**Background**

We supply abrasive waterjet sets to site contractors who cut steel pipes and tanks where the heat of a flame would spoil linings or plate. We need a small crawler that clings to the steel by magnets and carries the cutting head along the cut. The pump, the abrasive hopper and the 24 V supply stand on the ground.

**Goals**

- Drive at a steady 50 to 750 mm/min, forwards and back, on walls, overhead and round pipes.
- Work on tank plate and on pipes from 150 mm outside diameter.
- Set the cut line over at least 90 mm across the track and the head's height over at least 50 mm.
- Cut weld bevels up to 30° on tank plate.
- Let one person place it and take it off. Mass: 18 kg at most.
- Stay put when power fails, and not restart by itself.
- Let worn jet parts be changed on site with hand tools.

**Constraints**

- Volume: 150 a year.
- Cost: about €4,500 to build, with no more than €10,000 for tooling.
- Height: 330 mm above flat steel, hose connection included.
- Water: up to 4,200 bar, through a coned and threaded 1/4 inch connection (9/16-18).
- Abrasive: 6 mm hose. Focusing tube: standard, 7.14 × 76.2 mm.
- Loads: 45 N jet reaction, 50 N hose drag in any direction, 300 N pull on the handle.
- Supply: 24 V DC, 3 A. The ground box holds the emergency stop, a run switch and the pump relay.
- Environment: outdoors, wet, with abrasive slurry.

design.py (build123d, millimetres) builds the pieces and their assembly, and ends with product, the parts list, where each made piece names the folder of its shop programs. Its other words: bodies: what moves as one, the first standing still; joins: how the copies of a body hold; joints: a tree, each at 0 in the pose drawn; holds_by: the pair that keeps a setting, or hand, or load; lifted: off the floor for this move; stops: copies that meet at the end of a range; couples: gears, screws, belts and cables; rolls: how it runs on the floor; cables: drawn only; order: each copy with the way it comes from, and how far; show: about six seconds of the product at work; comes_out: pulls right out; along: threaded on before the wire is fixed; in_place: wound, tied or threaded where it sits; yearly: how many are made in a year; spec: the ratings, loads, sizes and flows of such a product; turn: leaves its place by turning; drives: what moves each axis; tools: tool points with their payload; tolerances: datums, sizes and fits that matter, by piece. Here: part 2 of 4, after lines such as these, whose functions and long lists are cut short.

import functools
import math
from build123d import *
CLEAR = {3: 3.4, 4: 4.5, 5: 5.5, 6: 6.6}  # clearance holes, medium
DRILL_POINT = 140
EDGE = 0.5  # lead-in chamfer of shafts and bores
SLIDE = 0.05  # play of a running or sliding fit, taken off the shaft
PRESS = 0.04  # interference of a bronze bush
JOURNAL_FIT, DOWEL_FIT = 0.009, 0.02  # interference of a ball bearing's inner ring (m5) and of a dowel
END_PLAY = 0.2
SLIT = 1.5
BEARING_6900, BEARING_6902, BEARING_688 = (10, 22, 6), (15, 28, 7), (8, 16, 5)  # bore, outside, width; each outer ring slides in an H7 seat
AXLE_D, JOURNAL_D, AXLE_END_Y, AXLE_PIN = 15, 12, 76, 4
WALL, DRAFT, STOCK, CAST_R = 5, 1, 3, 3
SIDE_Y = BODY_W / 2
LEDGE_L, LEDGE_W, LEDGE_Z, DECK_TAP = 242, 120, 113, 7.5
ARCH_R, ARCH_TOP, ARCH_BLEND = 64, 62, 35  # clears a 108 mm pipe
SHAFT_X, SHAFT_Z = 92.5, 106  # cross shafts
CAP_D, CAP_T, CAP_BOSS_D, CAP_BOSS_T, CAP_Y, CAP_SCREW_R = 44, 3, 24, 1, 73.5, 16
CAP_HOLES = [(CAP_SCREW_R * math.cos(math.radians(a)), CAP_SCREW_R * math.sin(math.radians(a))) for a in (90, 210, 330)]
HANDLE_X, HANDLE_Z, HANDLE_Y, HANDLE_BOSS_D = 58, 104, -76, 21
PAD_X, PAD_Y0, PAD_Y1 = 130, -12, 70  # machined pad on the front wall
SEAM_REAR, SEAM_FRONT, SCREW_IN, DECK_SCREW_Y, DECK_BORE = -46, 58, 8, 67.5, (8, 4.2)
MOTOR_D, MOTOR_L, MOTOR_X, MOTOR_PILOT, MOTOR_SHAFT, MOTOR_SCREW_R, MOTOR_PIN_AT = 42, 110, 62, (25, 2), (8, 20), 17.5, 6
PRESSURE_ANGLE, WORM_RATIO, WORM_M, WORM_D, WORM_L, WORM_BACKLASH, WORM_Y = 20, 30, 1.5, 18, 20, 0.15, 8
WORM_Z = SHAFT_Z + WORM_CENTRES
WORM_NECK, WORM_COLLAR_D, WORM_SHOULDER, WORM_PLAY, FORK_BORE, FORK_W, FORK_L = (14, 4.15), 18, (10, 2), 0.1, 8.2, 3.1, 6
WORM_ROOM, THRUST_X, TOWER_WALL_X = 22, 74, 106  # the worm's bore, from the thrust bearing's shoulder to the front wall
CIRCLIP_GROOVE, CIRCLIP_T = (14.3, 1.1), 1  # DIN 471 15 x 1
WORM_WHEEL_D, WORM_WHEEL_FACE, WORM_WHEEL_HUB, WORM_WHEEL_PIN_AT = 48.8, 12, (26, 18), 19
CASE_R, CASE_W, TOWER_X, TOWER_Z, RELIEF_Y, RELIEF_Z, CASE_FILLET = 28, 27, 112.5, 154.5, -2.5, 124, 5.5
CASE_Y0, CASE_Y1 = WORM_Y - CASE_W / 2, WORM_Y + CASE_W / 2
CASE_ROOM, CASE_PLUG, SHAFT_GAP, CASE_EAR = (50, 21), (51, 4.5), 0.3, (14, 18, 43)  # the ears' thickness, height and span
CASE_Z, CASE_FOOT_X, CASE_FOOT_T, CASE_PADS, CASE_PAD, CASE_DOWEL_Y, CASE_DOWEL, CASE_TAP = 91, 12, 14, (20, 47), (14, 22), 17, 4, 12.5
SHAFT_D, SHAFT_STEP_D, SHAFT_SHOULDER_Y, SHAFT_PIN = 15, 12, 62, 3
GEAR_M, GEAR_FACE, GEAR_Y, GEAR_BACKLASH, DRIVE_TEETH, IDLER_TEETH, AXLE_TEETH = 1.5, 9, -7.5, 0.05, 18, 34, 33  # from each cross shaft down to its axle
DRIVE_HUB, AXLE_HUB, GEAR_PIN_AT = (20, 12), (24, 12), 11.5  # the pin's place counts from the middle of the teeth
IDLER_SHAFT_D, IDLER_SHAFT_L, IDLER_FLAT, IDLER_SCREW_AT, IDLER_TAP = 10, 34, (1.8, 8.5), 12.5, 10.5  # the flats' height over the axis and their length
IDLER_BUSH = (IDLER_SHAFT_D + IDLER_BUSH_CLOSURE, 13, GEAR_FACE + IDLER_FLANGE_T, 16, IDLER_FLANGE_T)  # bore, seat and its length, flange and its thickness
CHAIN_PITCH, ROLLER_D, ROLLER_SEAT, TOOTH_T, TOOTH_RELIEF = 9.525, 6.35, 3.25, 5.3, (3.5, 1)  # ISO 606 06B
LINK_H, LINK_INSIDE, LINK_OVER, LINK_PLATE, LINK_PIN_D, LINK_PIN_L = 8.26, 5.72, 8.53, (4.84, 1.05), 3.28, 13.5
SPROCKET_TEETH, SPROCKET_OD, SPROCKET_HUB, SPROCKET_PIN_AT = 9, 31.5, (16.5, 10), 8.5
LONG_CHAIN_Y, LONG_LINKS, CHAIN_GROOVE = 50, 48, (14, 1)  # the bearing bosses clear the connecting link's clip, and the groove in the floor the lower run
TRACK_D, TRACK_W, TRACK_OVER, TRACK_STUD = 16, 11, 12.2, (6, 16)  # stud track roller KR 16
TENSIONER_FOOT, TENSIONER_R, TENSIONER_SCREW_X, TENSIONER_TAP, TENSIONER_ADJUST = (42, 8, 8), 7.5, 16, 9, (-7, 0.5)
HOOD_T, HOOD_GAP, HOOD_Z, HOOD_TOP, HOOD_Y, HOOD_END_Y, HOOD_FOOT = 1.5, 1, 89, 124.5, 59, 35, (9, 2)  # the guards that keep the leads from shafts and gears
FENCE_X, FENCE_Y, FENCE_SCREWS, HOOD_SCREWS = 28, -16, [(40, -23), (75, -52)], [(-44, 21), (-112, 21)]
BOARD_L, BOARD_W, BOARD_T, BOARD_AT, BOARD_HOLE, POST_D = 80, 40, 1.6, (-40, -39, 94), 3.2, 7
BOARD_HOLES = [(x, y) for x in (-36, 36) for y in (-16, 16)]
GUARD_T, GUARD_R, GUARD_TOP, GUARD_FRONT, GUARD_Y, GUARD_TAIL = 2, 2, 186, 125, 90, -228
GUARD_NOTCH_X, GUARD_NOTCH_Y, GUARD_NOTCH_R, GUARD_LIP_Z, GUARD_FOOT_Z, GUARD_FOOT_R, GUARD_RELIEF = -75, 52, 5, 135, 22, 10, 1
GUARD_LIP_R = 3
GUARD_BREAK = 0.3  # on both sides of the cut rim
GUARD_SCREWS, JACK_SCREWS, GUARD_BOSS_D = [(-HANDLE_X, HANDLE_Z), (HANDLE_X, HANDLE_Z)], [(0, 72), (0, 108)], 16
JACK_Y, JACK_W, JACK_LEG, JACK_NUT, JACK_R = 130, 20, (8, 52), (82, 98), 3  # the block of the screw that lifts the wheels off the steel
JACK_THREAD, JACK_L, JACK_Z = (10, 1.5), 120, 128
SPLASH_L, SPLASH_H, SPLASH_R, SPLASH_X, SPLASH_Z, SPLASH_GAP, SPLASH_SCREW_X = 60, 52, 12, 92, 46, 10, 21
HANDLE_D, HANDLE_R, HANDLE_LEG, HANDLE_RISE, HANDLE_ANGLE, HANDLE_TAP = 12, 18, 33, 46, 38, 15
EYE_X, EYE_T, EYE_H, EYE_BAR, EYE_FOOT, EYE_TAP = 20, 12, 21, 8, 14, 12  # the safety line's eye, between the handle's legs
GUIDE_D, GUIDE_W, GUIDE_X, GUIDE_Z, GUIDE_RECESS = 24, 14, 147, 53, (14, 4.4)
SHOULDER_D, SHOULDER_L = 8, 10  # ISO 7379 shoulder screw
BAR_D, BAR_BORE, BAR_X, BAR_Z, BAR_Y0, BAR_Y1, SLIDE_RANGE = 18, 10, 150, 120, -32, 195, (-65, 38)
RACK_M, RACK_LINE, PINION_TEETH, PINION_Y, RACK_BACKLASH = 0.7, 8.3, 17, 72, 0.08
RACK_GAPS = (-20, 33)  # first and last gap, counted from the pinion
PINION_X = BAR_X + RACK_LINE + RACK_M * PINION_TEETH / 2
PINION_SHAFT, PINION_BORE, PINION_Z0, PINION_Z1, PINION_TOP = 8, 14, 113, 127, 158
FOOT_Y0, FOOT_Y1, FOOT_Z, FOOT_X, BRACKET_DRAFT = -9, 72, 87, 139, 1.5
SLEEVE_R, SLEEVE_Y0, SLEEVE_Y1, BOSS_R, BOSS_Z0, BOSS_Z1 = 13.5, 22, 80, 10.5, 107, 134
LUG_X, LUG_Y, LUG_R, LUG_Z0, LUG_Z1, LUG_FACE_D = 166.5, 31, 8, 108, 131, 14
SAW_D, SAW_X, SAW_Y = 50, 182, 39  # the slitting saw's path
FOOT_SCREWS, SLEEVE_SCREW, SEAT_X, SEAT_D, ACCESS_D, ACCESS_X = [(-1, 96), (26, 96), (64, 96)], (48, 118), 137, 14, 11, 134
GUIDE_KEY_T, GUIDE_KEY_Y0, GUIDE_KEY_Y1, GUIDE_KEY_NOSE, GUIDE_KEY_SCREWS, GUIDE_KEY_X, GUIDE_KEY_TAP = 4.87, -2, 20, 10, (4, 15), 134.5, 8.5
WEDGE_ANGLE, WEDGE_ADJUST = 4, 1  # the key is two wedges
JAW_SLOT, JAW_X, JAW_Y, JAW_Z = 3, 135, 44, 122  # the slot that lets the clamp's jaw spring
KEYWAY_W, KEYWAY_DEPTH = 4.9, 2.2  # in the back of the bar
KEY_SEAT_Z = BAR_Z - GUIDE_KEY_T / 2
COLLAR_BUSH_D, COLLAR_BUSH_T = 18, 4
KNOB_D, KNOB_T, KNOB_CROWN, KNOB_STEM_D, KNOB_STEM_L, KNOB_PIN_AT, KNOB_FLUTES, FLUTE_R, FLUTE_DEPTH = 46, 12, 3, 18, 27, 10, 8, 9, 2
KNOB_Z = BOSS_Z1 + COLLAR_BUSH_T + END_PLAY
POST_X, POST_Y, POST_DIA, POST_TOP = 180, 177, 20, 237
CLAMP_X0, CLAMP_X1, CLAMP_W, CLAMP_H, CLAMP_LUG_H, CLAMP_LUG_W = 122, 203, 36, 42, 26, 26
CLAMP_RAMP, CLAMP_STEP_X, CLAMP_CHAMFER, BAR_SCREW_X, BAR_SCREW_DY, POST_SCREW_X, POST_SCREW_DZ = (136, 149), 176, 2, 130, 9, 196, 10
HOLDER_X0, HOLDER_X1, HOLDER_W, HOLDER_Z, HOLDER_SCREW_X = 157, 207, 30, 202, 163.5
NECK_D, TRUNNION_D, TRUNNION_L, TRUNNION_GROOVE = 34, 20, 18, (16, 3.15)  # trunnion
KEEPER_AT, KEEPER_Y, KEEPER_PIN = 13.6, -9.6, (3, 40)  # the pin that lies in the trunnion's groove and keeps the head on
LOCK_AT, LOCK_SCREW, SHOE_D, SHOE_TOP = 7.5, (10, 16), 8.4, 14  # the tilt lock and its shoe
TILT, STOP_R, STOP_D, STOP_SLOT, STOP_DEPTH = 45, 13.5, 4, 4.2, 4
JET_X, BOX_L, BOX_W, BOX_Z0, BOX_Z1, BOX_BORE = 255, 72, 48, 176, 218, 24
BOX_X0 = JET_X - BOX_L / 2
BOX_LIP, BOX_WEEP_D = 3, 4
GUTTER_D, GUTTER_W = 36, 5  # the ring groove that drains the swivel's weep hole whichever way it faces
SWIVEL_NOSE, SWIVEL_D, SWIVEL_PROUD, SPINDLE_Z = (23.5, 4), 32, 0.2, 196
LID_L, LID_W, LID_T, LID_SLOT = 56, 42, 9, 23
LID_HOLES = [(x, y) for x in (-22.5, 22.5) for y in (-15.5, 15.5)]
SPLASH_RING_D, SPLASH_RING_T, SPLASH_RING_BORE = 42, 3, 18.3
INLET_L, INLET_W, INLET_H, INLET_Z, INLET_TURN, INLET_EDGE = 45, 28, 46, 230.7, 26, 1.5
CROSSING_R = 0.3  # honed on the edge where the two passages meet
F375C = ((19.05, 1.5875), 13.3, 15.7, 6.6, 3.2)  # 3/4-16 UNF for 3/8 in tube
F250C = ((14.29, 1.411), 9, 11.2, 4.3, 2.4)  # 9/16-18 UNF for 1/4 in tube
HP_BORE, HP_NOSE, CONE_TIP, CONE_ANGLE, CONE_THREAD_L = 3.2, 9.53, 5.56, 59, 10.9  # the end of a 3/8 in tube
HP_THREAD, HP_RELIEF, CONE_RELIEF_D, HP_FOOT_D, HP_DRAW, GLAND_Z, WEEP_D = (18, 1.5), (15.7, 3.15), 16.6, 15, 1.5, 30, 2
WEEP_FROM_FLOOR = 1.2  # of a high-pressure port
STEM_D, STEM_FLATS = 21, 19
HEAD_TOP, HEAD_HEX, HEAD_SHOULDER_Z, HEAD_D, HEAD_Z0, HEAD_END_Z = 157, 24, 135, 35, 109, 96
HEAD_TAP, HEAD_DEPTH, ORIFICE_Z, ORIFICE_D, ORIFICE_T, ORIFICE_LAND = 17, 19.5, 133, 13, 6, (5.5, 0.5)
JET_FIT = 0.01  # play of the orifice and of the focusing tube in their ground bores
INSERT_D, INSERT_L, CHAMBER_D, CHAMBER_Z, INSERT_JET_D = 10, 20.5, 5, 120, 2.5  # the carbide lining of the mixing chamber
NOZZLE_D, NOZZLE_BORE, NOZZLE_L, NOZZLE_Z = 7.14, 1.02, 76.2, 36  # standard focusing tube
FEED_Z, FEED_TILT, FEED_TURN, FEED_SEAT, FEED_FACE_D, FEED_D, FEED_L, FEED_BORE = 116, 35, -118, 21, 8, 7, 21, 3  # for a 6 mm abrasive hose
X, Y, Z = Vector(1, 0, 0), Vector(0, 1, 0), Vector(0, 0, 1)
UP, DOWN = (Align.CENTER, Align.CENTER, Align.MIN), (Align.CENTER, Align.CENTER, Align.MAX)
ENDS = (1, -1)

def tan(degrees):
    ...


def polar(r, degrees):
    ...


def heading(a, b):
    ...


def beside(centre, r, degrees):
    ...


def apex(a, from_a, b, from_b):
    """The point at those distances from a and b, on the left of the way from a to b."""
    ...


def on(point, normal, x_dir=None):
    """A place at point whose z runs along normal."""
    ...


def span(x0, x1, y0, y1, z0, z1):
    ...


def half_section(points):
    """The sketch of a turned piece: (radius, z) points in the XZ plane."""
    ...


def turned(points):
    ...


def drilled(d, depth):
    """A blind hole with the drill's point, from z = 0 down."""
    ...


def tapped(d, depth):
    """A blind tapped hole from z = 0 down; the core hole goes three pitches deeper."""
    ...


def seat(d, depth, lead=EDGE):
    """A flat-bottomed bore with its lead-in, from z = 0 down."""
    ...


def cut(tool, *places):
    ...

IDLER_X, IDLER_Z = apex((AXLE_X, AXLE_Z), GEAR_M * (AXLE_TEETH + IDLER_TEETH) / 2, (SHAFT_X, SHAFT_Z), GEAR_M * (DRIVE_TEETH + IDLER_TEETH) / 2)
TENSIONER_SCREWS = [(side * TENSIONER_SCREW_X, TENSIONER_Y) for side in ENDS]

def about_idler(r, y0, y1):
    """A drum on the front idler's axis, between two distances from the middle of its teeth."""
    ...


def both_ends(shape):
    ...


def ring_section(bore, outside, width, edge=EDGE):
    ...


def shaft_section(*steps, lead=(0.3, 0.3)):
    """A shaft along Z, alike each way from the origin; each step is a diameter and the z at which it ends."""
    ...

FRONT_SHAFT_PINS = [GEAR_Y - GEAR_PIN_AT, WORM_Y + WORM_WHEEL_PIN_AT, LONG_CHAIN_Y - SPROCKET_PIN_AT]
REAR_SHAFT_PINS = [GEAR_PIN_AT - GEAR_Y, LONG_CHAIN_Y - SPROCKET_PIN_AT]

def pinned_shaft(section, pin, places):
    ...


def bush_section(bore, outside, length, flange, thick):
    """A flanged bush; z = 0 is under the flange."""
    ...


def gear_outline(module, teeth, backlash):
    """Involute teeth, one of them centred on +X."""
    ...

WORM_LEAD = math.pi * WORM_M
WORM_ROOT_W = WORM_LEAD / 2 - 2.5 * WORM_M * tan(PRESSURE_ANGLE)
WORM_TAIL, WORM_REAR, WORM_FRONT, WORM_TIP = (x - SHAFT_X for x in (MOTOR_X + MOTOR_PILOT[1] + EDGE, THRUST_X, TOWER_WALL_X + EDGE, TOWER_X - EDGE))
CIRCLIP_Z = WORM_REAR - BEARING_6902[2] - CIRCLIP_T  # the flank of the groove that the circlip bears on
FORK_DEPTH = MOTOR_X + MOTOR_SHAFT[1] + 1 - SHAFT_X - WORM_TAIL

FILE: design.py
def worm_grooves():
    """The single right-hand groove of the worm, turn by turn; at z = 0 it lies on +X."""
    root, over = WORM_D / 2 - 1.25 * WORM_M, WORM_D / 2 + 1.2 * WORM_M
    narrow, wide = WORM_ROOT_W / 2, WORM_ROOT_W / 2 + (over - root) * tan(PRESSURE_ANGLE)
    section = half_section([(root, -narrow), (over, -wide), (over, wide), (root, narrow)]).faces()[0]
    turn = Solid.sweep(section, Edge.make_helix(WORM_LEAD, WORM_LEAD, WORM_D / 2), is_frenet=True)
    turns = math.ceil(WORM_L / 2 / WORM_LEAD + 0.5)
    return [turn.translate((0, 0, k * WORM_LEAD)) for k in range(-turns, turns)]


def make_worm_shaft():
    """z = 0 is the middle of the thread. The rear ball bearing, between collar and circlip, takes the thrust both ways; the pin in the motor's shaft drives the fork in its tail."""
    rear, front, neck, collar, run_out = (BEARING_6902[0] + JOURNAL_FIT) / 2, (BEARING_688[0] + JOURNAL_FIT) / 2, WORM_NECK[0] / 2, WORM_COLLAR_D / 2, -WORM_L / 2 - WORM_NECK[1]
    shoulder, step = WORM_SHOULDER[0] / 2, WORM_FRONT - WORM_SHOULDER[1]
    with BuildPart() as thread:
        Cylinder(WORM_D / 2 + WORM_M, WORM_L, rotation=(0, 0, 45))
        for groove in worm_grooves():
            add(groove, mode=Mode.SUBTRACT)
    with BuildPart() as shaft:
        revolve(half_section([(0, WORM_TAIL), (rear - EDGE, WORM_TAIL), (rear, WORM_TAIL + EDGE), (rear, WORM_REAR), (collar, WORM_REAR), (collar, run_out), (neck, run_out), (neck, step),
                              (shoulder, step), (shoulder, WORM_FRONT), (front, WORM_FRONT), (front, WORM_TIP - EDGE), (front - EDGE, WORM_TIP), (0, WORM_TIP)]), Axis.Z)
        add(thread.part)
        cut(make_ring(CIRCLIP_GROOVE[0], WORM_COLLAR_D, CIRCLIP_GROOVE[1]), Pos(0, 0, CIRCLIP_Z))
        cut(drilled(FORK_BORE, FORK_DEPTH), on((0, 0, WORM_TAIL), -Z))
        cut(seat(FORK_BORE, 1), on((0, 0, WORM_TAIL), -Z))
        add(span(-collar, collar, -FORK_W / 2, FORK_W / 2, WORM_TAIL, WORM_TAIL + FORK_L), mode=Mode.SUBTRACT)
    return shaft.part


def make_pilot_ring():
    """It centres the motor, whose face holds it against the thrust bearing's outer ring."""
    return turned(ring_section(MOTOR_PILOT[0], BEARING_6902[1] - SLIDE, THRUST_X - BEARING_6902[2] - MOTOR_X - WORM_PLAY, 0.3))


SHAFT_STEPS = [(SHAFT_D - SLIDE, LONG_CHAIN_Y - TOOTH_T / 2 - SPROCKET_HUB[1]), (SHAFT_STEP_D - SLIDE, SHAFT_SHOULDER_Y), (BEARING_6900[0] + JOURNAL_FIT, SHAFT_SHOULDER_Y + BEARING_6900[2])]


def make_front_cross_shaft():
    return pinned_shaft(shaft_section(*SHAFT_STEPS), SHAFT_PIN, FRONT_SHAFT_PINS)


def make_rear_cross_shaft():
    return pinned_shaft(shaft_section(*SHAFT_STEPS), SHAFT_PIN, REAR_SHAFT_PINS)


CAP_SPIGOT = CAP_Y - SHAFT_SHOULDER_Y - BEARING_6900[2] - END_PLAY
CAP_RECESS_D, COUNTERSINK_3 = 18, 6.9


def make_bearing_cap():
    """z = 0 lies on the body; the spigot stops the outer ring."""
    spigot = (BEARING_6900[1] - SLIDE) / 2
    with BuildPart() as cap:
        revolve(half_section([(0, -1), (CAP_RECESS_D / 2, -1), (CAP_RECESS_D / 2, -CAP_SPIGOT), (spigot - EDGE, -CAP_SPIGOT), (spigot, EDGE - CAP_SPIGOT), (spigot, 0), (CAP_D / 2, 0), (CAP_D / 2, CAP_T - EDGE),
                              (CAP_D / 2 - EDGE, CAP_T), (CAP_BOSS_D / 2, CAP_T), (CAP_BOSS_D / 2 - CAP_BOSS_T, CAP_T + CAP_BOSS_T), (0, CAP_T + CAP_BOSS_T)]), Axis.Z)
        with Locations(*[(x, y, CAP_T) for x, y in CAP_HOLES]):
            CounterSinkHole(CLEAR[3] / 2, COUNTERSINK_3 / 2, counter_sink_angle=90)
    return cap.part


def pitch_radius(teeth):
    return CHAIN_PITCH / 2 / math.sin(math.pi / teeth)


@functools.cache
def sprocket_outline(teeth, outside):
    """A roller's seat lies on +X; each flank is an arc about the next roller."""
    r, flank = pitch_radius(teeth), CHAIN_PITCH - ROLLER_SEAT
    roller = lambda k: Vector(polar(r, 360 * k / teeth))
    tip = math.degrees(math.acos((r * r + outside ** 2 / 4 - flank ** 2) / (r * outside)))  # from a roller to the far corner of the next tooth's tip
    with BuildSketch() as outline:
        with BuildLine():
            for k in range(teeth):
                a = 360 * k / teeth
                back, ahead = (roller(k) + (roller(k + side) - roller(k)).normalized() * ROLLER_SEAT for side in (-1, 1))
                ThreePointArc(back, polar(r - ROLLER_SEAT, a), ahead)
                RadiusArc(ahead, polar(outside / 2, a + 360 / teeth - tip), -flank)
                RadiusArc(polar(outside / 2, a + 360 / teeth - tip), polar(outside / 2, a + tip), -outside / 2)
                RadiusArc(polar(outside / 2, a - 360 / teeth + tip), back, -flank)
        make_face()
    return outline.faces()[0]


def sprocket_section(outside, hub):
    """The turned blank: the teeth are centred on z = 0 and thinned toward their tips, and the hub points to +Z."""
    R, half, end = outside / 2, TOOTH_T / 2, TOOTH_T / 2 + hub[1]
    return [(0, -half), (R - TOOTH_RELIEF[0], -half), (R, TOOTH_RELIEF[1] - half), (R, half - TOOTH_RELIEF[1]), (R - TOOTH_RELIEF[0], half), (hub[0] / 2, half), (hub[0] / 2, end - EDGE), (hub[0] / 2 - EDGE, end), (0, end)]


def pinned_bore(bore, back, end, pin, pin_at):
    """Cuts a bore with a lead-in at each end, and the cross hole for its pin."""
    cut(seat(bore, end - back), Pos(0, 0, end))
    cut(seat(bore, 1), on((0, 0, back), -Z))
    cut(Solid.make_cylinder(pin / 2, 2 * bore), on((-bore, 0, pin_at), X))


def make_shaft_sprocket():
    end = TOOTH_T / 2 + SPROCKET_HUB[1]
    with BuildPart() as part:
        revolve(half_section(sprocket_section(SPROCKET_OD, SPROCKET_HUB)), Axis.Z)
        extrude(sprocket_outline(SPROCKET_TEETH, SPROCKET_OD), end, both=True, mode=Mode.INTERSECT)
        pinned_bore(SHAFT_STEP_D, -TOOTH_T / 2, end, SHAFT_PIN, SPROCKET_PIN_AT)
    return part.part


def hub_gear(teeth, hub, bore, pin):
    """The teeth are centred on z = 0, and the hub points to +Z."""
    end = GEAR_FACE / 2 + hub[1]
    with BuildPart() as gear:
        Cylinder(hub[0] / 2, end, align=UP)
        chamfer(gear.faces().sort_by(Axis.Z)[-1].edges(), EDGE)
        extrude(gear_outline(GEAR_M, teeth, GEAR_BACKLASH), GEAR_FACE / 2, both=True)
        pinned_bore(bore, -GEAR_FACE / 2, end, pin, GEAR_PIN_AT)
    return gear.part


def make_drive_gear():
    return hub_gear(DRIVE_TEETH, DRIVE_HUB, SHAFT_D, SHAFT_PIN)


def make_axle_gear():
    return hub_gear(AXLE_TEETH, AXLE_HUB, AXLE_D, AXLE_PIN)


def make_idler_gear():
    with BuildPart() as gear:
        extrude(gear_outline(GEAR_M, IDLER_TEETH, GEAR_BACKLASH), GEAR_FACE / 2, both=True)
        cut(seat(IDLER_BUSH[1], GEAR_FACE / 2), *[on((0, 0, side * GEAR_FACE / 2), side * Z) for side in ENDS])
    return gear.part


def make_idler_bush():
    return turned(bush_section(*IDLER_BUSH))


def make_idler_shaft():
    """It lies in a groove of the body, held down by a screw through the flat on each end; the flats face +X."""
    with BuildPart() as shaft:
        add(pinned_shaft(shaft_section((IDLER_SHAFT_D - SLIDE, IDLER_SHAFT_L / 2)), CLEAR[4], [side * IDLER_SCREW_AT for side in ENDS]))
        with Locations(*[(IDLER_FLAT[0], 0, side * IDLER_SHAFT_L / 2) for side in ENDS]):
            Box(IDLER_SHAFT_D, IDLER_SHAFT_D, 2 * IDLER_FLAT[1], align=(Align.MIN, Align.CENTER, Align.CENTER), mode=Mode.SUBTRACT)
    return shaft.part


def chain_pins():
    """The long chain's pins as (x, z): from the top of the front sprocket round it, along the taut lower run, round the rear sprocket, and back under the tensioner."""
    r, step, wrap, rear = pitch_radius(SPROCKET_TEETH), 360 / SPROCKET_TEETH, math.ceil(SPROCKET_TEETH / 2), (-SHAFT_X, SHAFT_Z)
    run = LONG_LINKS // 2 - wrap
    pins = [beside((SHAFT_X, SHAFT_Z), r, 90 - k * step) for k in range(wrap + 1)]
    lands = apex(pins[-1], run * CHAIN_PITCH, rear, r)
    pins += [beside(pins[-1], k * CHAIN_PITCH, heading(pins[-1], lands)) for k in range(1, run)]
    pins += [beside(rear, r, heading(rear, lands) - k * step) for k in range(wrap + 1)]
    ahead = beside(pins[0], CHAIN_PITCH, 180)
    low = apex(ahead, run // 2 * CHAIN_PITCH, pins[-1], run // 2 * CHAIN_PITCH)
    for way in [heading(pins[-1], low)] * (run // 2) + [0] + [heading(low, ahead)] * (run // 2 - 1):
        pins.append(beside(pins[-1], CHAIN_PITCH, way))
    return [Vector(pin) for pin in pins], heading(rear, lands), low[1] + (LINK_H + TRACK_D) / 2


LONG_CHAIN, REAR_SEAT, TENSIONER_Z = chain_pins()  # with the way to the rear sprocket's lowest roller, and the height of the tensioner's stud


def make_tensioner_bracket():
    """It stands on z = 0; the roller's stud is pushed down its slot as the chain wears."""
    low, high = (TENSIONER_Z - CASE_Z + by for by in TENSIONER_ADJUST)
    with BuildPart() as bracket:
        with BuildSketch(Plane.XZ) as side:
            Rectangle(TENSIONER_FOOT[0], TENSIONER_FOOT[2], align=(Align.CENTER, Align.MIN))
            Rectangle(2 * TENSIONER_R, high, align=(Align.CENTER, Align.MIN))
            fillet([v for v in side.vertices() if abs(v.X) < TENSIONER_SCREW_X and 1 < v.Y < low], 3.5)
            with Locations((0, high)):
                Circle(TENSIONER_R)
            with Locations((0, (low + high) / 2)):
                SlotCenterToCenter(high - low, CLEAR[6], rotation=90, mode=Mode.SUBTRACT)
        extrude(amount=TENSIONER_FOOT[1] / 2, both=True)
        with Locations(*[(x, 0) for x, _ in TENSIONER_SCREWS]):
            Hole(CLEAR[4] / 2)
    return bracket.part


def guard_foot(screw, root):
    """A tab on a post, from its screw to the guard's wall at root."""
    with BuildPart() as foot:
        with BuildSketch(Plane((*screw, BOARD_AT[2]), (*polar(1, heading(screw, root)), 0))):
            Circle(HOOD_FOOT[0] / 2)
            Rectangle(math.dist(screw, root), HOOD_FOOT[0], align=(Align.MIN, Align.CENTER))
            Circle(CLEAR[3] / 2, mode=Mode.SUBTRACT)
        extrude(amount=HOOD_FOOT[1])
    return foot.part


def make_front_drive_guard():
    """A fence between the fuse's leads and the front gears and cross shaft."""
    hub, shaft, step = SHAFT_X - DRIVE_HUB[0] / 2 - HOOD_GAP, SHAFT_X - SHAFT_D / 2 - HOOD_GAP, GEAR_Y - GEAR_FACE / 2 - DRIVE_HUB[1] - HOOD_GAP
    side = lambda t: [(FENCE_X, FENCE_Y - t), (hub - t, FENCE_Y - t), (hub - t, step - t), (shaft - t, step - t), (shaft - t, -HOOD_Y)]
    with BuildPart() as fence:
        with BuildSketch(Plane.XY.offset(HOOD_Z)):
            Polygon(*side(HOOD_T), *side(0)[::-1], align=None)
        extrude(amount=HOOD_TOP - HOOD_Z)
        add([guard_foot(FENCE_SCREWS[0], (FENCE_SCREWS[0][0], FENCE_Y)), guard_foot(FENCE_SCREWS[1], (shaft, FENCE_SCREWS[1][1]))])
    return fence.part


def rear_drive_room(over):
    """The rear cross shaft and its gears, grown by over and carried down to the floor."""
    near, far, tip = -GEAR_Y - GEAR_FACE / 2 - over, -GEAR_Y + GEAR_FACE / 2 + over, lambda teeth: GEAR_M * (teeth + 2)
    with BuildPart() as room:
        for x, z, d, y0, y1 in ((SHAFT_X, SHAFT_Z, SHAFT_D, -HOOD_Y, HOOD_END_Y), (SHAFT_X, SHAFT_Z, DRIVE_HUB[0], near, far + DRIVE_HUB[1]),
                                (SHAFT_X, SHAFT_Z, tip(DRIVE_TEETH), near, far), (IDLER_X, IDLER_Z, tip(IDLER_TEETH), near, far)):
            with BuildSketch(Plane.XZ.offset(-y0)):
                with Locations((-x, z / 2)):
                    SlotCenterToCenter(z, d + 2 * over, rotation=90)
            extrude(amount=y0 - y1)
        split(bisect_by=Plane.XY.offset(HOOD_Z))
    return room.part


def make_rear_drive_guard():
    """A hood over the rear cross shaft and its gears, with a wall toward the long chain; the leads lie on top of it."""
    with BuildPart() as hood:
        add(rear_drive_room(HOOD_GAP + HOOD_T))
        add(span(HOOD_GAP - LEDGE_L / 2, SEAM_REAR, HOOD_END_Y - HOOD_T, HOOD_END_Y, HOOD_Z, HOOD_TOP))
        add([guard_foot(HOOD_SCREWS[0], (HOOD_SCREWS[0][0], -GEAR_Y)), guard_foot(HOOD_SCREWS[1], (-SHAFT_X, HOOD_SCREWS[1][1]))])
        add([rear_drive_room(HOOD_GAP), both_ends(about_idler(IDLER_BUSH[3] / 2 + HOOD_GAP, -GEAR_FACE, GEAR_FACE))[1]], mode=Mode.SUBTRACT)
    return hood.part


@functools.cache
def case_outline():
    """The gear case seen from the side, as (x, z): round about the wheel, a tower for the worm, and a foot under the motor."""
    foot = CASE_Z + CASE_FOOT_T
    with BuildSketch() as outline:
        with Locations((SHAFT_X, SHAFT_Z)):
            Circle(CASE_R)
        Polygon((CASE_FOOT_X, CASE_Z), (SHAFT_X, CASE_Z), (TOWER_X, SHAFT_Z), (TOWER_X, TOWER_Z), (MOTOR_X, TOWER_Z), (MOTOR_X, foot), (CASE_FOOT_X, foot), align=None)
        fillet([v for v in outline.vertices() if CASE_FOOT_X < v.X < SHAFT_X + CASE_R - 1 and v.Y < TOWER_Z], CASE_FILLET)
    return outline.faces()[0]


MOTOR_SCREWS = [WORM_Y + side * MOTOR_SCREW_R for side in ENDS]


def make_gear_case():
    """Packed with grease, and shut by the plug, the worm's two sealed bearings and the narrow gaps round the cross shaft."""
    with BuildPart() as case:
        extrude(Plane.XZ.offset(-CASE_Y0) * case_outline(), CASE_W, dir=Y)
        add(span(CASE_FOOT_X, SHAFT_X + CASE_R, CASE_Y0, RELIEF_Y, SHAFT_Z - CASE_R, RELIEF_Z), mode=Mode.SUBTRACT)  # room for the spur gears
        with Locations((MOTOR_X + CASE_EAR[0] / 2, WORM_Y, WORM_Z)):
            Box(CASE_EAR[0], CASE_EAR[2], CASE_EAR[1])
        side, axis = on((SHAFT_X, CASE_Y1, SHAFT_Z), Y), lambda x: on((x, WORM_Y, WORM_Z), -X)
        cut(seat(*CASE_ROOM, 0.1), side)
        cut(seat(*CASE_PLUG), side)
        cut(seat(SHAFT_D + SHAFT_GAP, CASE_W), on((SHAFT_X, RELIEF_Y, SHAFT_Z), -Y))
        cut(seat(BEARING_6902[1], THRUST_X - MOTOR_X), axis(MOTOR_X))
        cut(seat(WORM_ROOM, TOWER_WALL_X - THRUST_X), axis(THRUST_X))
        cut(seat(BEARING_688[1], TOWER_X - TOWER_WALL_X), on((TOWER_X, WORM_Y, WORM_Z), X))
        cut(Solid.make_cylinder(CLEAR[4] / 2, CASE_EAR[0]), *[on((MOTOR_X, y, WORM_Z), X) for y in MOTOR_SCREWS])
        cut(Solid.make_cylinder(CLEAR[5] / 2, CASE_FOOT_T), *[Pos(x, WORM_Y, CASE_Z) for x in CASE_PADS])
        cut(Solid.make_cylinder((CASE_DOWEL + DOWEL_FIT) / 2, CASE_FOOT_T), *[Pos(x, CASE_DOWEL_Y, CASE_Z) for x in CASE_PADS])
    return case.part


def make_case_plug():
    return turned(ring_section(WORM_WHEEL_HUB[0] + SHAFT_GAP, CASE_PLUG[0] + 2 * PRESS, CASE_PLUG[1]))


def make_speed_board():
    with BuildPart() as board:
        with BuildSketch():
            Rectangle(BOARD_L, BOARD_W)
            with Locations(*BOARD_HOLES):
                Circle(BOARD_HOLE / 2, mode=Mode.SUBTRACT)
        extrude(amount=BOARD_T)
    return board.part


# ======================================================================== Guard, handle, guide roller
BEND_OUT = GUARD_R + GUARD_T
ROOF_X, ROOF_Y, ROOF_Z = GUARD_FRONT - BEND_OUT, GUARD_Y - GUARD_R, GUARD_TOP - BEND_OUT  # where the bends leave the roof and reach the flanges
SPLASH_SCREWS = [(end * SPLASH_X + side * SPLASH_SCREW_X, SPLASH_Z) for end in ENDS for side in ENDS]


@functools.cache
def guard_faces():
    """The roof as (x, y), the side flange as (x, z), and the front lip as (y, z)."""
    with BuildSketch() as roof:
        with BuildLine():
            Polyline((GUARD_NOTCH_X, -SIDE_Y), (ROOF_X, -SIDE_Y), (ROOF_X, ROOF_Y), (GUARD_TAIL, ROOF_Y), (GUARD_TAIL, GUARD_NOTCH_Y), (GUARD_NOTCH_X, GUARD_NOTCH_Y), close=True)
        make_face()
        fillet([v for v in roof.vertices() if (v.X, v.Y) == (GUARD_NOTCH_X, GUARD_NOTCH_Y)], GUARD_NOTCH_R)
        fillet([v for v in roof.vertices() if (v.X, v.Y) in ((GUARD_NOTCH_X, -SIDE_Y), (GUARD_TAIL, GUARD_NOTCH_Y))], GUARD_R)
        with Locations((ROOF_X, ROOF_Y)):  # relief where the two bends meet
            Circle(GUARD_RELIEF, mode=Mode.SUBTRACT)
    with BuildSketch() as side:
        with Locations((GUARD_TAIL, GUARD_FOOT_Z)):
            Rectangle(ROOF_X - GUARD_RELIEF - GUARD_TAIL, ROOF_Z - GUARD_FOOT_Z, align=(Align.MIN, Align.MIN))
        fillet(side.vertices().group_by(Axis.Y)[0], GUARD_FOOT_R)
        with Locations((0, ARCH_TOP - ARCH_R)):
            Circle(ARCH_R, mode=Mode.SUBTRACT)
        with Locations(*GUARD_SCREWS, *JACK_SCREWS):
            Circle(CLEAR[6] / 2, mode=Mode.SUBTRACT)
        with Locations(*SPLASH_SCREWS):
            Circle(CLEAR[4] / 2, mode=Mode.SUBTRACT)
    with BuildSketch() as lip:
        with Locations((-SIDE_Y, GUARD_LIP_Z)):
            Rectangle(ROOF_Y - GUARD_RELIEF + SIDE_Y, ROOF_Z - GUARD_LIP_Z, align=(Align.MIN, Align.MIN))
        fillet(lip.vertices().group_by(Axis.Y)[0], GUARD_LIP_R)
    return roof.faces()[0], side.faces()[0], lip.faces()[0]


def make_guard():
    roof, side, lip = guard_faces()
    under = GUARD_TOP - GUARD_T
    with BuildPart() as guard:
        extrude(Plane.XY.offset(under) * roof, GUARD_T, dir=Z)
        extrude(Plane.XZ.offset(-GUARD_Y) * side, GUARD_T, dir=Y)
        extrude(Plane.YZ.offset(GUARD_FRONT) * lip, GUARD_T, dir=-X)
        with BuildSketch(Plane.XZ.offset(-ROOF_Y)):
            with Locations((GUARD_TAIL, under)):
                Rectangle(ROOF_X - GUARD_RELIEF - GUARD_TAIL, GUARD_T, align=(Align.MIN, Align.MIN))
        revolve(axis=Axis((0, ROOF_Y, ROOF_Z), -X), revolution_arc=90)
        with BuildSketch(Plane.YZ.offset(ROOF_X)):
            with Locations((-SIDE_Y, under)):
                Rectangle(ROOF_Y - GUARD_RELIEF + SIDE_Y, GUARD_T, align=(Align.MIN, Align.MIN))
        revolve(axis=Axis((ROOF_X, 0, ROOF_Z), Y), revolution_arc=90)
        rim = guard.faces().filter_by(lambda face: any(math.isclose(e.length, GUARD_T) for e in face.edges()))
        chamfer([e for face in guard.faces() - rim for e in face.outer_wire().edges() if e in rim.edges()], GUARD_BREAK)
    return guard.part


def make_splash_plate():
    with BuildPart() as plate:
        with BuildSketch():
            RectangleRounded(SPLASH_L, SPLASH_H, SPLASH_R)
            with GridLocations(2 * SPLASH_SCREW_X, 0, 2, 1):
                Circle(CLEAR[4] / 2, mode=Mode.SUBTRACT)
        extrude(amount=GUARD_T)
    return plate.part


JACK_BACK = GUARD_Y + GUARD_T


def make_release_block():
    """Its screw bears on the steel and tips the car on to the rims of the near wheels, from where the handle peels it off."""
    with BuildPart() as block:
        with BuildSketch(Plane.YZ) as side:
            with Locations((JACK_BACK, sum(JACK_NUT) / 2)):
                Rectangle(*JACK_LEG, align=(Align.MIN, Align.CENTER))
                Rectangle(JACK_Y + JACK_W / 2 - JACK_BACK, JACK_NUT[1] - JACK_NUT[0], align=(Align.MIN, Align.CENTER))
            fillet([v for v in side.vertices() if v.X < JACK_Y and v.Y in JACK_NUT], JACK_R)
        extrude(amount=JACK_W / 2, both=True)
        cut(Solid.make_cylinder(CLEAR[6] / 2, JACK_LEG[0]), *[on((x, JACK_BACK, z), Y) for x, z in JACK_SCREWS])
        with Locations((0, JACK_Y, JACK_NUT[1])):
            Hole(JACK_THREAD[0] / 2)
    return block.part


def make_handle():
    """The origin lies midway between its two tapped ends."""
    out, rise = polar(HANDLE_RISE, HANDLE_ANGLE)
    leg = [(-HANDLE_X, 0, 0), (-HANDLE_X, -HANDLE_LEG, 0), (-HANDLE_X, -HANDLE_LEG - out, rise)]
    with BuildPart() as handle:
        with BuildLine() as path:
            FilletPolyline(*leg, *[(-x, y, z) for x, y, z in leg[::-1]], radius=HANDLE_R)
        with BuildSketch(Plane(leg[0], X, -Y)):
            Circle(HANDLE_D / 2)
        sweep(path=path.wire())
        cut(tapped(6, HANDLE_TAP), *[on((side * HANDLE_X, 0, 0), Y) for side in ENDS])
    return handle.part


def make_safety_eye():
    """Its two feet stand on y = 0, and the safety line's hook goes round the bar between them."""
    with BuildPart() as eye:
        with BuildSketch() as outline:
            Rectangle(2 * EYE_X + EYE_FOOT, EYE_H, align=(Align.CENTER, Align.MAX))
            Rectangle(2 * EYE_X - EYE_FOOT, EYE_H - EYE_BAR, align=(Align.CENTER, Align.MAX), mode=Mode.SUBTRACT)
            fillet([v for v in outline.vertices() if abs(v.X) < EYE_X and v.Y < -1], 5)
            fillet(outline.vertices().group_by(Axis.Y)[0], 8)
        extrude(amount=EYE_T / 2, both=True)
        chamfer(eye.faces().filter_by(Axis.Z).edges(), EDGE)
        cut(tapped(6, EYE_TAP), *[on((side * EYE_X, 0, 0), Y) for side in ENDS])
    return eye.part


def make_guide_roller():
    r, R, recess = (SHOULDER_D + SLIDE) / 2, GUIDE_D / 2, GUIDE_RECESS[0] / 2
    return turned([(r, 0), (R - 1, 0), (R, 1), (R, GUIDE_W - 1), (R - 1, GUIDE_W), (recess, GUIDE_W), (recess, GUIDE_W - GUIDE_RECESS[1]), (r, GUIDE_W - GUIDE_RECESS[1])])


# ======================================================================== Cross slide
def drafted(y0, y1, z0, z1, x, radius):
    """A cast block that stands on the bracket's back face and is drawn along X."""
    with BuildPart() as block:
        with BuildSketch(Plane.YZ.offset(PAD_X)):
            with Locations(((y0 + y1) / 2, (z0 + z1) / 2)):
                RectangleRounded(y1 - y0, z1 - z0, radius)
        extrude(amount=x - PAD_X, taper=BRACKET_DRAFT)
    return block.part


def nose(plane, x, across, r, half):
    """A round nose of radius r at x whose flanks run back to the wall with draft, extruded half each way from the plane."""
    flank = r + (x - PAD_X) * tan(BRACKET_DRAFT)
    with BuildPart() as part:
        with BuildSketch(plane):
            with BuildLine():
                tip = CenterArc((x, across), r, BRACKET_DRAFT - 90, 180 - 2 * BRACKET_DRAFT)
                Polyline(tip @ 1, (PAD_X, across + flank), (PAD_X, across - flank), tip @ 0)
            make_face()
        extrude(amount=half, both=True)
    return part.part

@functools.cache
def bracket_casting():
    with BuildPart() as casting:
        add(drafted(FOOT_Y0, FOOT_Y1, FOOT_Z, KEY_SEAT_Z + 2, FOOT_X, 5))
        add(nose(Plane.XZ, BAR_X, BAR_Z, SLEEVE_R, 2 * SLEEVE_Y1) & drafted(SLEEVE_Y0 - 0.5, SLEEVE_Y1, BAR_Z - 2 * SLEEVE_R, BAR_Z + 2 * SLEEVE_R, BAR_X + 2 * SLEEVE_R, 2))
        add(nose(Plane.XY.offset(BAR_Z), LUG_X, LUG_Y, LUG_R, BAR_D) & drafted(0, 2 * LUG_Y, LUG_Z0 - 1, LUG_Z1 + 2.5, LUG_X + 2 * LUG_R, 2))
        add(nose(Plane.XY.offset(BAR_Z), PINION_X, PINION_Y, BOSS_R, BAR_D) & drafted(PINION_Y - 2 * BOSS_R, PINION_Y + 2 * BOSS_R, BOSS_Z0 - 0.5, BOSS_Z1 + STOCK, PINION_X + 2 * BOSS_R, 2))
    return casting.part


JAW_PATH = [(JAW_X, GUIDE_KEY_Y1 - JAW_SLOT), (JAW_X, JAW_Y), (BAR_X + SLEEVE_R + JAW_SLOT, JAW_Y)]


def make_bar_bracket():
    with BuildPart() as bracket:
        add(bracket_casting())
        cut(span(-1, 4 * BOSS_R + 10, -2 * BOSS_R, 2 * BOSS_R, 0, 2 * STOCK), Pos(PAD_X, PINION_Y, BOSS_Z1))
        add(span(PAD_X - 1, FOOT_X + 1, FOOT_Y0 - 1, GUIDE_KEY_Y1 + 1, KEY_SEAT_Z, BAR_Z + 1), mode=Mode.SUBTRACT)  # seat of the guide key
        cut(tapped(5, GUIDE_KEY_TAP), *[Pos(GUIDE_KEY_X, y, KEY_SEAT_Z) for y in GUIDE_KEY_SCREWS])
        with Locations(on((BAR_X, 0, BAR_Z), Y)):
            Hole(BAR_D / 2)
        cut(seat(BAR_D, 2, 1), on((BAR_X, SLEEVE_Y0 - 0.5, BAR_Z), -Y))
        cut(seat(PINION_BORE, BOSS_Z1 - PINION_Z0), Pos(PINION_X, PINION_Y, BOSS_Z1))
        with Locations((PINION_X, PINION_Y, BOSS_Z1)):
            Hole(PINION_SHAFT / 2)
        cut(Solid.make_cylinder(LUG_FACE_D / 2, 2 * STOCK), Pos(LUG_X, LUG_Y, LUG_Z1))
        cut(Solid.make_cylinder(CLEAR[6] / 2, BAR_D), Pos(LUG_X, LUG_Y, BAR_Z))
        with Locations((LUG_X, LUG_Y, BAR_Z)):
            Hole(6 / 2)
        with BuildSketch(Plane.XY.offset(BAR_Z)):
            with Locations((SAW_X, SAW_Y / 2)):
                SlotCenterToCenter(SAW_Y, SAW_D, rotation=90)
        extrude(amount=SLIT / 2, both=True, mode=Mode.SUBTRACT)
        with BuildSketch(Plane.XY.offset(JAW_Z)):
            for a, b in zip(JAW_PATH, JAW_PATH[1:]):
                SlotArc(Edge.make_line(a, b), JAW_SLOT)
        extrude(amount=BAR_D, mode=Mode.SUBTRACT)
        cut(Solid.make_cylinder(CLEAR[6] / 2, FOOT_X - PAD_X), *[on((PAD_X, y, z), X) for y, z in FOOT_SCREWS + [SLEEVE_SCREW]])
        cut(Solid.make_cylinder(SEAT_D / 2, STOCK), *[on((SEAT_X, y, z), X) for y, z in FOOT_SCREWS])
        cut(Solid.make_cylinder(ACCESS_D / 2, 2 * BAR_D), on((ACCESS_X, *SLEEVE_SCREW), X))  # the screw's way in also frees the jaw
    return bracket.part


KEY_Y, KEY_HALF = (GUIDE_KEY_Y0 + GUIDE_KEY_Y1) / 2, (GUIDE_KEY_Y1 - GUIDE_KEY_Y0) / 2


def key_leaf(way, adjust):
    """One of the key's two wedges, about its middle: it lies on its flat face, thickens toward +Y, and has its nose toward way."""
    tip, slope = BAR_X - BAR_D / 2 + KEYWAY_DEPTH - 0.3, tan(WEDGE_ANGLE)
    with BuildPart() as leaf:
        with BuildSketch():
            with Locations(((PAD_X + FOOT_X) / 2, 0)):
                Rectangle(FOOT_X - PAD_X, 2 * KEY_HALF)
            with Locations(((FOOT_X + tip) / 2, way * (KEY_HALF - GUIDE_KEY_NOSE / 2))):
                Rectangle(tip - FOOT_X, GUIDE_KEY_NOSE - 2 * adjust)
            with Locations(*[(GUIDE_KEY_X, way * (y - KEY_Y)) for y in GUIDE_KEY_SCREWS]):
                if adjust:
                    SlotCenterToCenter(2 * adjust, CLEAR[5], rotation=90, mode=Mode.SUBTRACT)
                else:
                    Circle(CLEAR[5] / 2, mode=Mode.SUBTRACT)
        extrude(amount=GUIDE_KEY_T)
        split(bisect_by=Plane((0, 0, GUIDE_KEY_T / 2), X, (0, -slope, 1)), keep=Keep.BOTTOM)
    return leaf.part


def make_guide_key():
    """Its nose runs in the bar's keyway, keeps the bar from turning and ends the slide's travel."""
    return key_leaf(1, 0)


def make_key_wedge():
    """It lies upside down on the key, and is pushed along it until the two fill the keyway."""
    return key_leaf(-1, WEDGE_ADJUST)


RACK_PITCH = math.pi * RACK_M
KEYWAY_ROUND = math.sqrt(KEYWAY_W ** 2 - GUIDE_KEY_T ** 2) / 2  # how far the key's corners enter the keyway's round ends
KEYWAY_Z = (GUIDE_KEY_Y1 - GUIDE_KEY_NOSE - SLIDE_RANGE[1] + KEYWAY_ROUND - PINION_Y, GUIDE_KEY_Y1 - SLIDE_RANGE[0] - KEYWAY_ROUND - PINION_Y)


def make_cross_bar():
    """A cold-drawn tube along Z, with z = 0 at the pinion; the rack faces +X."""
    root, over = RACK_LINE - 1.25 * RACK_M, RACK_LINE + 1.5 * RACK_M
    width = lambda x: RACK_PITCH / 4 + (x - RACK_LINE) * tan(PRESSURE_ANGLE)
    with BuildPart() as bar:
        with Locations((0, 0, BAR_Y0 - PINION_Y)):
            add(turned(ring_section(BAR_BORE, BAR_D - SLIDE, BAR_Y1 - BAR_Y0, 0.8)))
        with BuildSketch(Plane.XZ):
            with Locations(*[(0, k * RACK_PITCH) for k in range(RACK_GAPS[0], RACK_GAPS[1] + 1)]):
                Polygon((root, -width(root)), (over, -width(over)), (over, width(over)), (root, width(root)), align=None)
        extrude(amount=BAR_D / 2, both=True, mode=Mode.SUBTRACT)
        with BuildSketch(Plane((KEYWAY_DEPTH - BAR_D / 2, 0, sum(KEYWAY_Z) / 2), Z, -X)):
            SlotCenterToCenter(KEYWAY_Z[1] - KEYWAY_Z[0], KEYWAY_W)
        extrude(amount=KEYWAY_DEPTH, mode=Mode.SUBTRACT)
    return bar.part


PINION_FACE = PINION_Z1 - PINION_Z0 - 2 * END_PLAY


def make_slide_pinion():
    """z = 0 is the middle of the teeth."""
    r, foot, top = (PINION_SHAFT - SLIDE) / 2, BOSS_Z0 + 1 - BAR_Z, PINION_TOP - BAR_Z
    with BuildPart() as pinion:
        revolve(half_section([(0, foot), (r - EDGE, foot), (r, foot + EDGE), (r, top - EDGE), (r - EDGE, top), (0, top)]), Axis.Z)
        extrude(gear_outline(RACK_M, PINION_TEETH, RACK_BACKLASH), PINION_FACE / 2, both=True)
        with Locations(on((0, 0, KNOB_Z + KNOB_PIN_AT - BAR_Z), X)):
            Hole(SHAFT_PIN / 2)
    return pinion.part


def make_pinion_bush():  # its seat is knurled
    return turned(bush_section(PINION_SHAFT, PINION_BORE, BOSS_Z1 - PINION_Z1, COLLAR_BUSH_D, COLLAR_BUSH_T))


KNOB_ROUND, KNOB_BORE_L = 3, PINION_TOP - KNOB_Z + 2
FLUTE_AT = KNOB_D / 2 + FLUTE_R - FLUTE_DEPTH


@functools.cache
def knob_section():
    rim, top = KNOB_STEM_L, KNOB_STEM_L + KNOB_T
    with BuildSketch(Plane.XZ) as section:
        with BuildLine():
            Polyline((0, top + KNOB_CROWN), (0, 0), (KNOB_STEM_D / 2 - EDGE, 0), (KNOB_STEM_D / 2, EDGE), (KNOB_STEM_D / 2, rim), (KNOB_D / 2, rim), (KNOB_D / 2, top))
            TangentArc((0, top + KNOB_CROWN), (KNOB_D / 2, top), tangent=(1, 0))
        make_face()
        fillet(section.vertices().group_by(Axis.X)[-1], KNOB_ROUND)
    return section.sketch


def make_slide_knob():
    with BuildPart() as knob:
        revolve(knob_section(), Axis.Z)
        with PolarLocations(FLUTE_AT, KNOB_FLUTES):
            Hole(FLUTE_R)
        cut(drilled(PINION_SHAFT, KNOB_BORE_L), on((0, 0, 0), -Z))
        cut(seat(PINION_SHAFT, 1), on((0, 0, 0), -Z))
        with Locations(on((0, 0, KNOB_PIN_AT), X)):
            Hole(SHAFT_PIN / 2)
    return knob.part


# ======================================================================== Post, holder and head
@functools.cache
def clamp_outlines():
    """The cross clamp about the post's axis at the bar's height: its side view (x, z) and its plan (x, y)."""
    x0, x1, ramp0, ramp1, step = (x - POST_X for x in (CLAMP_X0, CLAMP_X1, *CLAMP_RAMP, CLAMP_STEP_X))
    side = [(x0, CLAMP_LUG_H / 2), (ramp0, CLAMP_LUG_H / 2), (ramp1, CLAMP_H / 2), (x1, CLAMP_H / 2)]
    plan = [(x0, CLAMP_W / 2), (step, CLAMP_W / 2), (step + (CLAMP_W - CLAMP_LUG_W) / 2, CLAMP_LUG_W / 2), (x1 - CLAMP_CHAMFER, CLAMP_LUG_W / 2), (x1, CLAMP_LUG_W / 2 - CLAMP_CHAMFER)]
    faces = []
    for half in (side, plan):
        with BuildSketch() as outline:
            with BuildLine():
                Polyline(*half, *[(x, -y) for x, y in half[::-1]], close=True)
            make_face()
            if half is side:
                fillet([v for v in outline.vertices() if abs(v.X - ramp0) < 0.01], 8)
        faces.append(outline.faces()[0])
    return faces


def pinch_hole(d, length):
    """Across a slit at z = 0: clear above it, tapped below."""
    return turned([(0, length / 2), (CLEAR[d] / 2, length / 2), (CLEAR[d] / 2, 0), (d / 2, 0), (d / 2, -length / 2), (0, -length / 2)])


def make_cross_clamp():
    side, plan = clamp_outlines()
    bar = BAR_X - POST_X
    with BuildPart() as clamp:
        extrude(Plane.XZ * side, CLAMP_W / 2, both=True)
        extrude(plan, CLAMP_H / 2, both=True, mode=Mode.INTERSECT)
        cut(seat(POST_DIA, CLAMP_H), Pos(0, 0, CLAMP_H / 2))
        cut(seat(BAR_D, CLAMP_W), on((bar, -CLAMP_W / 2, 0), -Y))
        for end in ENDS:
            cut(pinch_hole(5, CLAMP_LUG_H), Pos(BAR_SCREW_X - POST_X, end * BAR_SCREW_DY, 0))
            cut(pinch_hole(5, CLAMP_LUG_W), on((POST_SCREW_X - POST_X, 0, end * POST_SCREW_DZ), Y))
        add(span(0, CLAMP_W, -SLIT / 2, SLIT / 2, -CLAMP_H, CLAMP_H), mode=Mode.SUBTRACT)
        add(span(bar - CLAMP_W, bar, -CLAMP_W, CLAMP_W, -SLIT / 2, SLIT / 2), mode=Mode.SUBTRACT)
    return clamp.part


POST_Z0 = BAR_Z - CLAMP_H / 2


def make_post():
    r, length = (POST_DIA - SLIDE) / 2, POST_TOP - POST_Z0
    return turned([(0, 0), (r - 1, 0), (r, 1), (r, length - 1), (r - 1, length), (0, length)])


@functools.cache
def stop_slot():
    """The arc in the holder's neck that ends the tilt, as (y, z)."""
    with BuildSketch() as slot:
        reach = TILT - math.degrees((STOP_SLOT - STOP_D) / 2 / STOP_R)
        SlotArc(Edge.make_three_point_arc(polar(STOP_R, 270 - reach), (0, -STOP_R), polar(STOP_R, 270 + reach)), STOP_SLOT)
    return slot.faces()[0]


def make_head_holder():
    """About the post's axis: a split clamp with the trunnion that the head tilts on."""
    x0, x1, face = (x - POST_X for x in (HOLDER_X0, HOLDER_X1, BOX_X0))
    r, groove, half = (TRUNNION_D - SLIDE) / 2, TRUNNION_GROOVE[0] / 2, TRUNNION_GROOVE[1] / 2
    with BuildPart() as holder:
        add(span(x0, x1, -HOLDER_W / 2, HOLDER_W / 2, -HOLDER_W / 2, HOLDER_W / 2))
        with Locations(on((face, 0, 0), X)):
            add(turned([(0, x1 - face), (NECK_D / 2, x1 - face), (NECK_D / 2, 0), (r, 0), (r, KEEPER_AT - half), (groove, KEEPER_AT - half), (groove, KEEPER_AT + half),
                        (r, KEEPER_AT + half), (r, TRUNNION_L - EDGE), (r - EDGE, TRUNNION_L), (0, TRUNNION_L)]))
        extrude(Plane.YZ.offset(face) * stop_slot(), STOP_DEPTH, dir=-X, mode=Mode.SUBTRACT)
        cut(seat(POST_DIA, HOLDER_W), on((0, 0, -HOLDER_W / 2), -Z))
        cut(pinch_hole(6, HOLDER_W), on((HOLDER_SCREW_X - POST_X, 0, 0), Y))
        add(span(x0, 0, -SLIT / 2, SLIT / 2, -HOLDER_W, HOLDER_W), mode=Mode.SUBTRACT)
    return holder.part


BOX_H, BOX_AXIS_Z, STOP_PIN_L, LOCK_TAP = BOX_Z1 - BOX_Z0, HOLDER_Z - BOX_Z0, 16, BOX_W / 2 - SHOE_TOP + 2.5
SWIVEL_Z, LID_Z = BOX_Z0 - SWIVEL_NOSE[1], BOX_Z1 + SWIVEL_PROUD
SWIVEL_WEEP_Z = SWIVEL_Z + F375C[2] - WEEP_FROM_FLOOR
GUTTER_Z = SWIVEL_WEEP_Z - BOX_Z0


def make_swivel_housing():
    """About the jet's axis, standing on z = 0."""
    with BuildPart() as box:
        Box(BOX_L, BOX_W, BOX_H, align=UP)
        Hole(BOX_BORE / 2)
        cut(seat(SWIVEL_D, BOX_H - BOX_LIP), Pos(0, 0, BOX_H))
        with Locations((0, 0, GUTTER_Z)):
            Cylinder(GUTTER_D / 2, GUTTER_W, mode=Mode.SUBTRACT)
        cut(Solid.make_cylinder(BOX_WEEP_D / 2, BOX_W / 2), *[on((0, 0, z), Y) for z in (BOX_AXIS_Z, GUTTER_Z)])  # they vent the swivel's seal and its port
        cut(seat(TRUNNION_D, TRUNNION_L + 1), on((-BOX_L / 2, 0, BOX_AXIS_Z), -X))
        cut(drilled(STOP_D - DOWEL_FIT, STOP_PIN_L - STOP_DEPTH + 1.5), on((-BOX_L / 2, 0, BOX_AXIS_Z - STOP_R), -X))
        cut(tapped(LOCK_SCREW[0], LOCK_TAP), on((LOCK_AT - BOX_L / 2, BOX_W / 2, BOX_AXIS_Z), Y))  # tilt lock
        with Locations((KEEPER_AT - BOX_L / 2, KEEPER_Y)):
            Hole(KEEPER_PIN[0] / 2)
        cut(tapped(4, 8), *[Pos(x, y, BOX_H) for x, y in LID_HOLES])
    return box.part


def make_tilt_shoe():
    """Its saddle spreads the lock screw's force over the trunnion, whose axis is X."""
    with BuildPart() as shoe:
        with Locations((0, 0, SHOE_TOP)):
            Cylinder(SHOE_D / 2, SHOE_D, align=DOWN)
        chamfer(shoe.faces().sort_by(Axis.Z)[-1].edges(), 0.3)
        Cylinder((TRUNNION_D - SLIDE) / 2, TRUNNION_L, rotation=(0, 90, 0), mode=Mode.SUBTRACT)
    return shoe.part


LID_BORE = (8, 3)


def make_swivel_cap():
    """Slotted toward +Y, so that it slides in under the inlet block after the swivel's joints are tight."""
    with BuildPart() as cap:
        with BuildSketch():
            RectangleRounded(LID_L, LID_W, 1.5)
        extrude(amount=LID_T)
        chamfer(cap.faces().sort_by(Axis.Z)[-1].edges(), EDGE)
        with BuildSketch(Plane((0, LID_W / 2, 0))):
            SlotCenterToCenter(LID_W, LID_SLOT, rotation=90)
        extrude(amount=LID_T, mode=Mode.SUBTRACT)
        with Locations(*[(x, y, LID_T) for x, y in LID_HOLES]):
            CounterBoreHole(CLEAR[4] / 2, LID_BORE[0] / 2, LID_BORE[1])
    return cap.part


def make_splash_ring():
    with BuildPart() as ring:
        Cylinder(SPLASH_RING_D / 2, SPLASH_RING_T, align=UP)
        Hole(SPLASH_RING_BORE / 2)
    return ring.part


def cone_length(wide, narrow, angle=60):
    return (wide - narrow) / 2 / tan(angle / 2)


def coned_end(face):
    """From the thread's chamfer to the bore: the end that seats in an F375C port whose face is at that height."""
    r, end, tip = F375C[0][0] / 2, face + CONE_THREAD_L, face + F375C[2] + cone_length(F375C[3], CONE_TIP)
    return [(r, end - 1), (r - 1, end), (HP_NOSE / 2, end), (HP_NOSE / 2, tip - cone_length(HP_NOSE, CONE_TIP, CONE_ANGLE)), (CONE_TIP / 2, tip), (HP_BORE / 2, tip)]


STEM_Z = (HEAD_TOP + HP_DRAW, SWIVEL_Z - HP_DRAW)  # neither shoulder lands, so each thread loads its seal
TUBE_Z0 = ORIFICE_Z + ORIFICE_T
TUBE_THREADS = [(HP_THREAD, HEAD_TOP - HEAD_TAP + 2.5, STEM_Z[0] - HP_RELIEF[1]), (F375C[0], STEM_Z[1] + HP_RELIEF[1], SWIVEL_Z + CONE_THREAD_L)]


def make_inlet_tube():
    """Between the swivel and the orifice, drawn at its height on the jet's axis."""
    (_, a0, a1), (_, b0, _) = TUBE_THREADS
    thread, relief, foot, lead = HP_THREAD[0] / 2, HP_RELIEF[0] / 2, HP_FOOT_D / 2, 1
    with BuildPart() as tube:
        revolve(half_section([(HP_BORE / 2, TUBE_Z0), (foot - EDGE, TUBE_Z0), (foot, TUBE_Z0 + EDGE), (foot, a0), (thread - lead, a0), (thread, a0 + lead), (thread, a1), (relief, a1), (relief, STEM_Z[0]),
                              (STEM_D / 2, STEM_Z[0]), (STEM_D / 2, STEM_Z[1]), (CONE_RELIEF_D / 2, STEM_Z[1]), (CONE_RELIEF_D / 2, b0), (F375C[0][0] / 2, b0), *coned_end(SWIVEL_Z)]), Axis.Z)
        for side in ENDS:  # spanner flats
            add(span(-STEM_D, STEM_D, STEM_FLATS / 2, STEM_D, STEM_Z[0], STEM_Z[1] - 1).rotate(Axis.Z, 90 - 90 * side), mode=Mode.SUBTRACT)
    return tube.part


def core_drill(size):
    return round(10 * (size[0] - size[1])) / 10


def port(standard, length):
    """A coned and threaded high-pressure port from z = 0 down, with its passage."""
    size, tap, depth, mouth, passage = standard
    core, r = core_drill(size) / 2, passage / 2
    return turned([(0, 0), (size[0] / 2, 0), (size[0] / 2, -tap), (core, -tap), (core, -depth), (mouth / 2, -depth), (r, -depth - cone_length(mouth, passage)), (r, -length), (0, -length - r / tan(DRILL_POINT / 2))])


WEEP_HOLES = [(0, F375C[2] - WEEP_FROM_FLOOR), (F250C[2] - WEEP_FROM_FLOOR - INLET_L / 2, GLAND_Z)]
OUTLET_DEPTH = GLAND_Z + F250C[4] / 2 + 1


def make_inlet_block():
    """An elbow: water comes in at -X and leaves downward."""
    with BuildPart() as block:
        Box(INLET_L, INLET_W, INLET_H, align=UP)
        chamfer(block.faces().filter_by(Axis.Y).edges(), INLET_EDGE)
        cut(port(F375C, OUTLET_DEPTH), on((0, 0, 0), -Z))
        cut(port(F250C, INLET_L / 2), on((-INLET_L / 2, 0, GLAND_Z), -X))
        fillet([e for e in block.edges().filter_by(GeomType.BSPLINE) if (e.center() - GLAND_Z * Z).length < HP_BORE], CROSSING_R)
        cut(Solid.make_cylinder(WEEP_D / 2, INLET_W / 2 - 4), *[on((x, -INLET_W / 2, z), Y) for x, z in WEEP_HOLES])  # a weep hole for each port
    return block.part


NOZZLE_TOP = NOZZLE_Z + NOZZLE_L
FEED_WAY = Vector(math.sin(math.radians(FEED_TILT)), 0, math.cos(math.radians(FEED_TILT)))
FEED_AT = Vector(0, 0, FEED_Z) + FEED_WAY * FEED_SEAT
INSERT_SEAT_D, FEED_DEPTH = INSERT_D + 2 * JET_FIT, 16.5
FEED_TAP, HEAD_WEEP_Z, HEX_OVER = 7, HEAD_TOP - HEAD_DEPTH + WEEP_FROM_FLOOR, 27
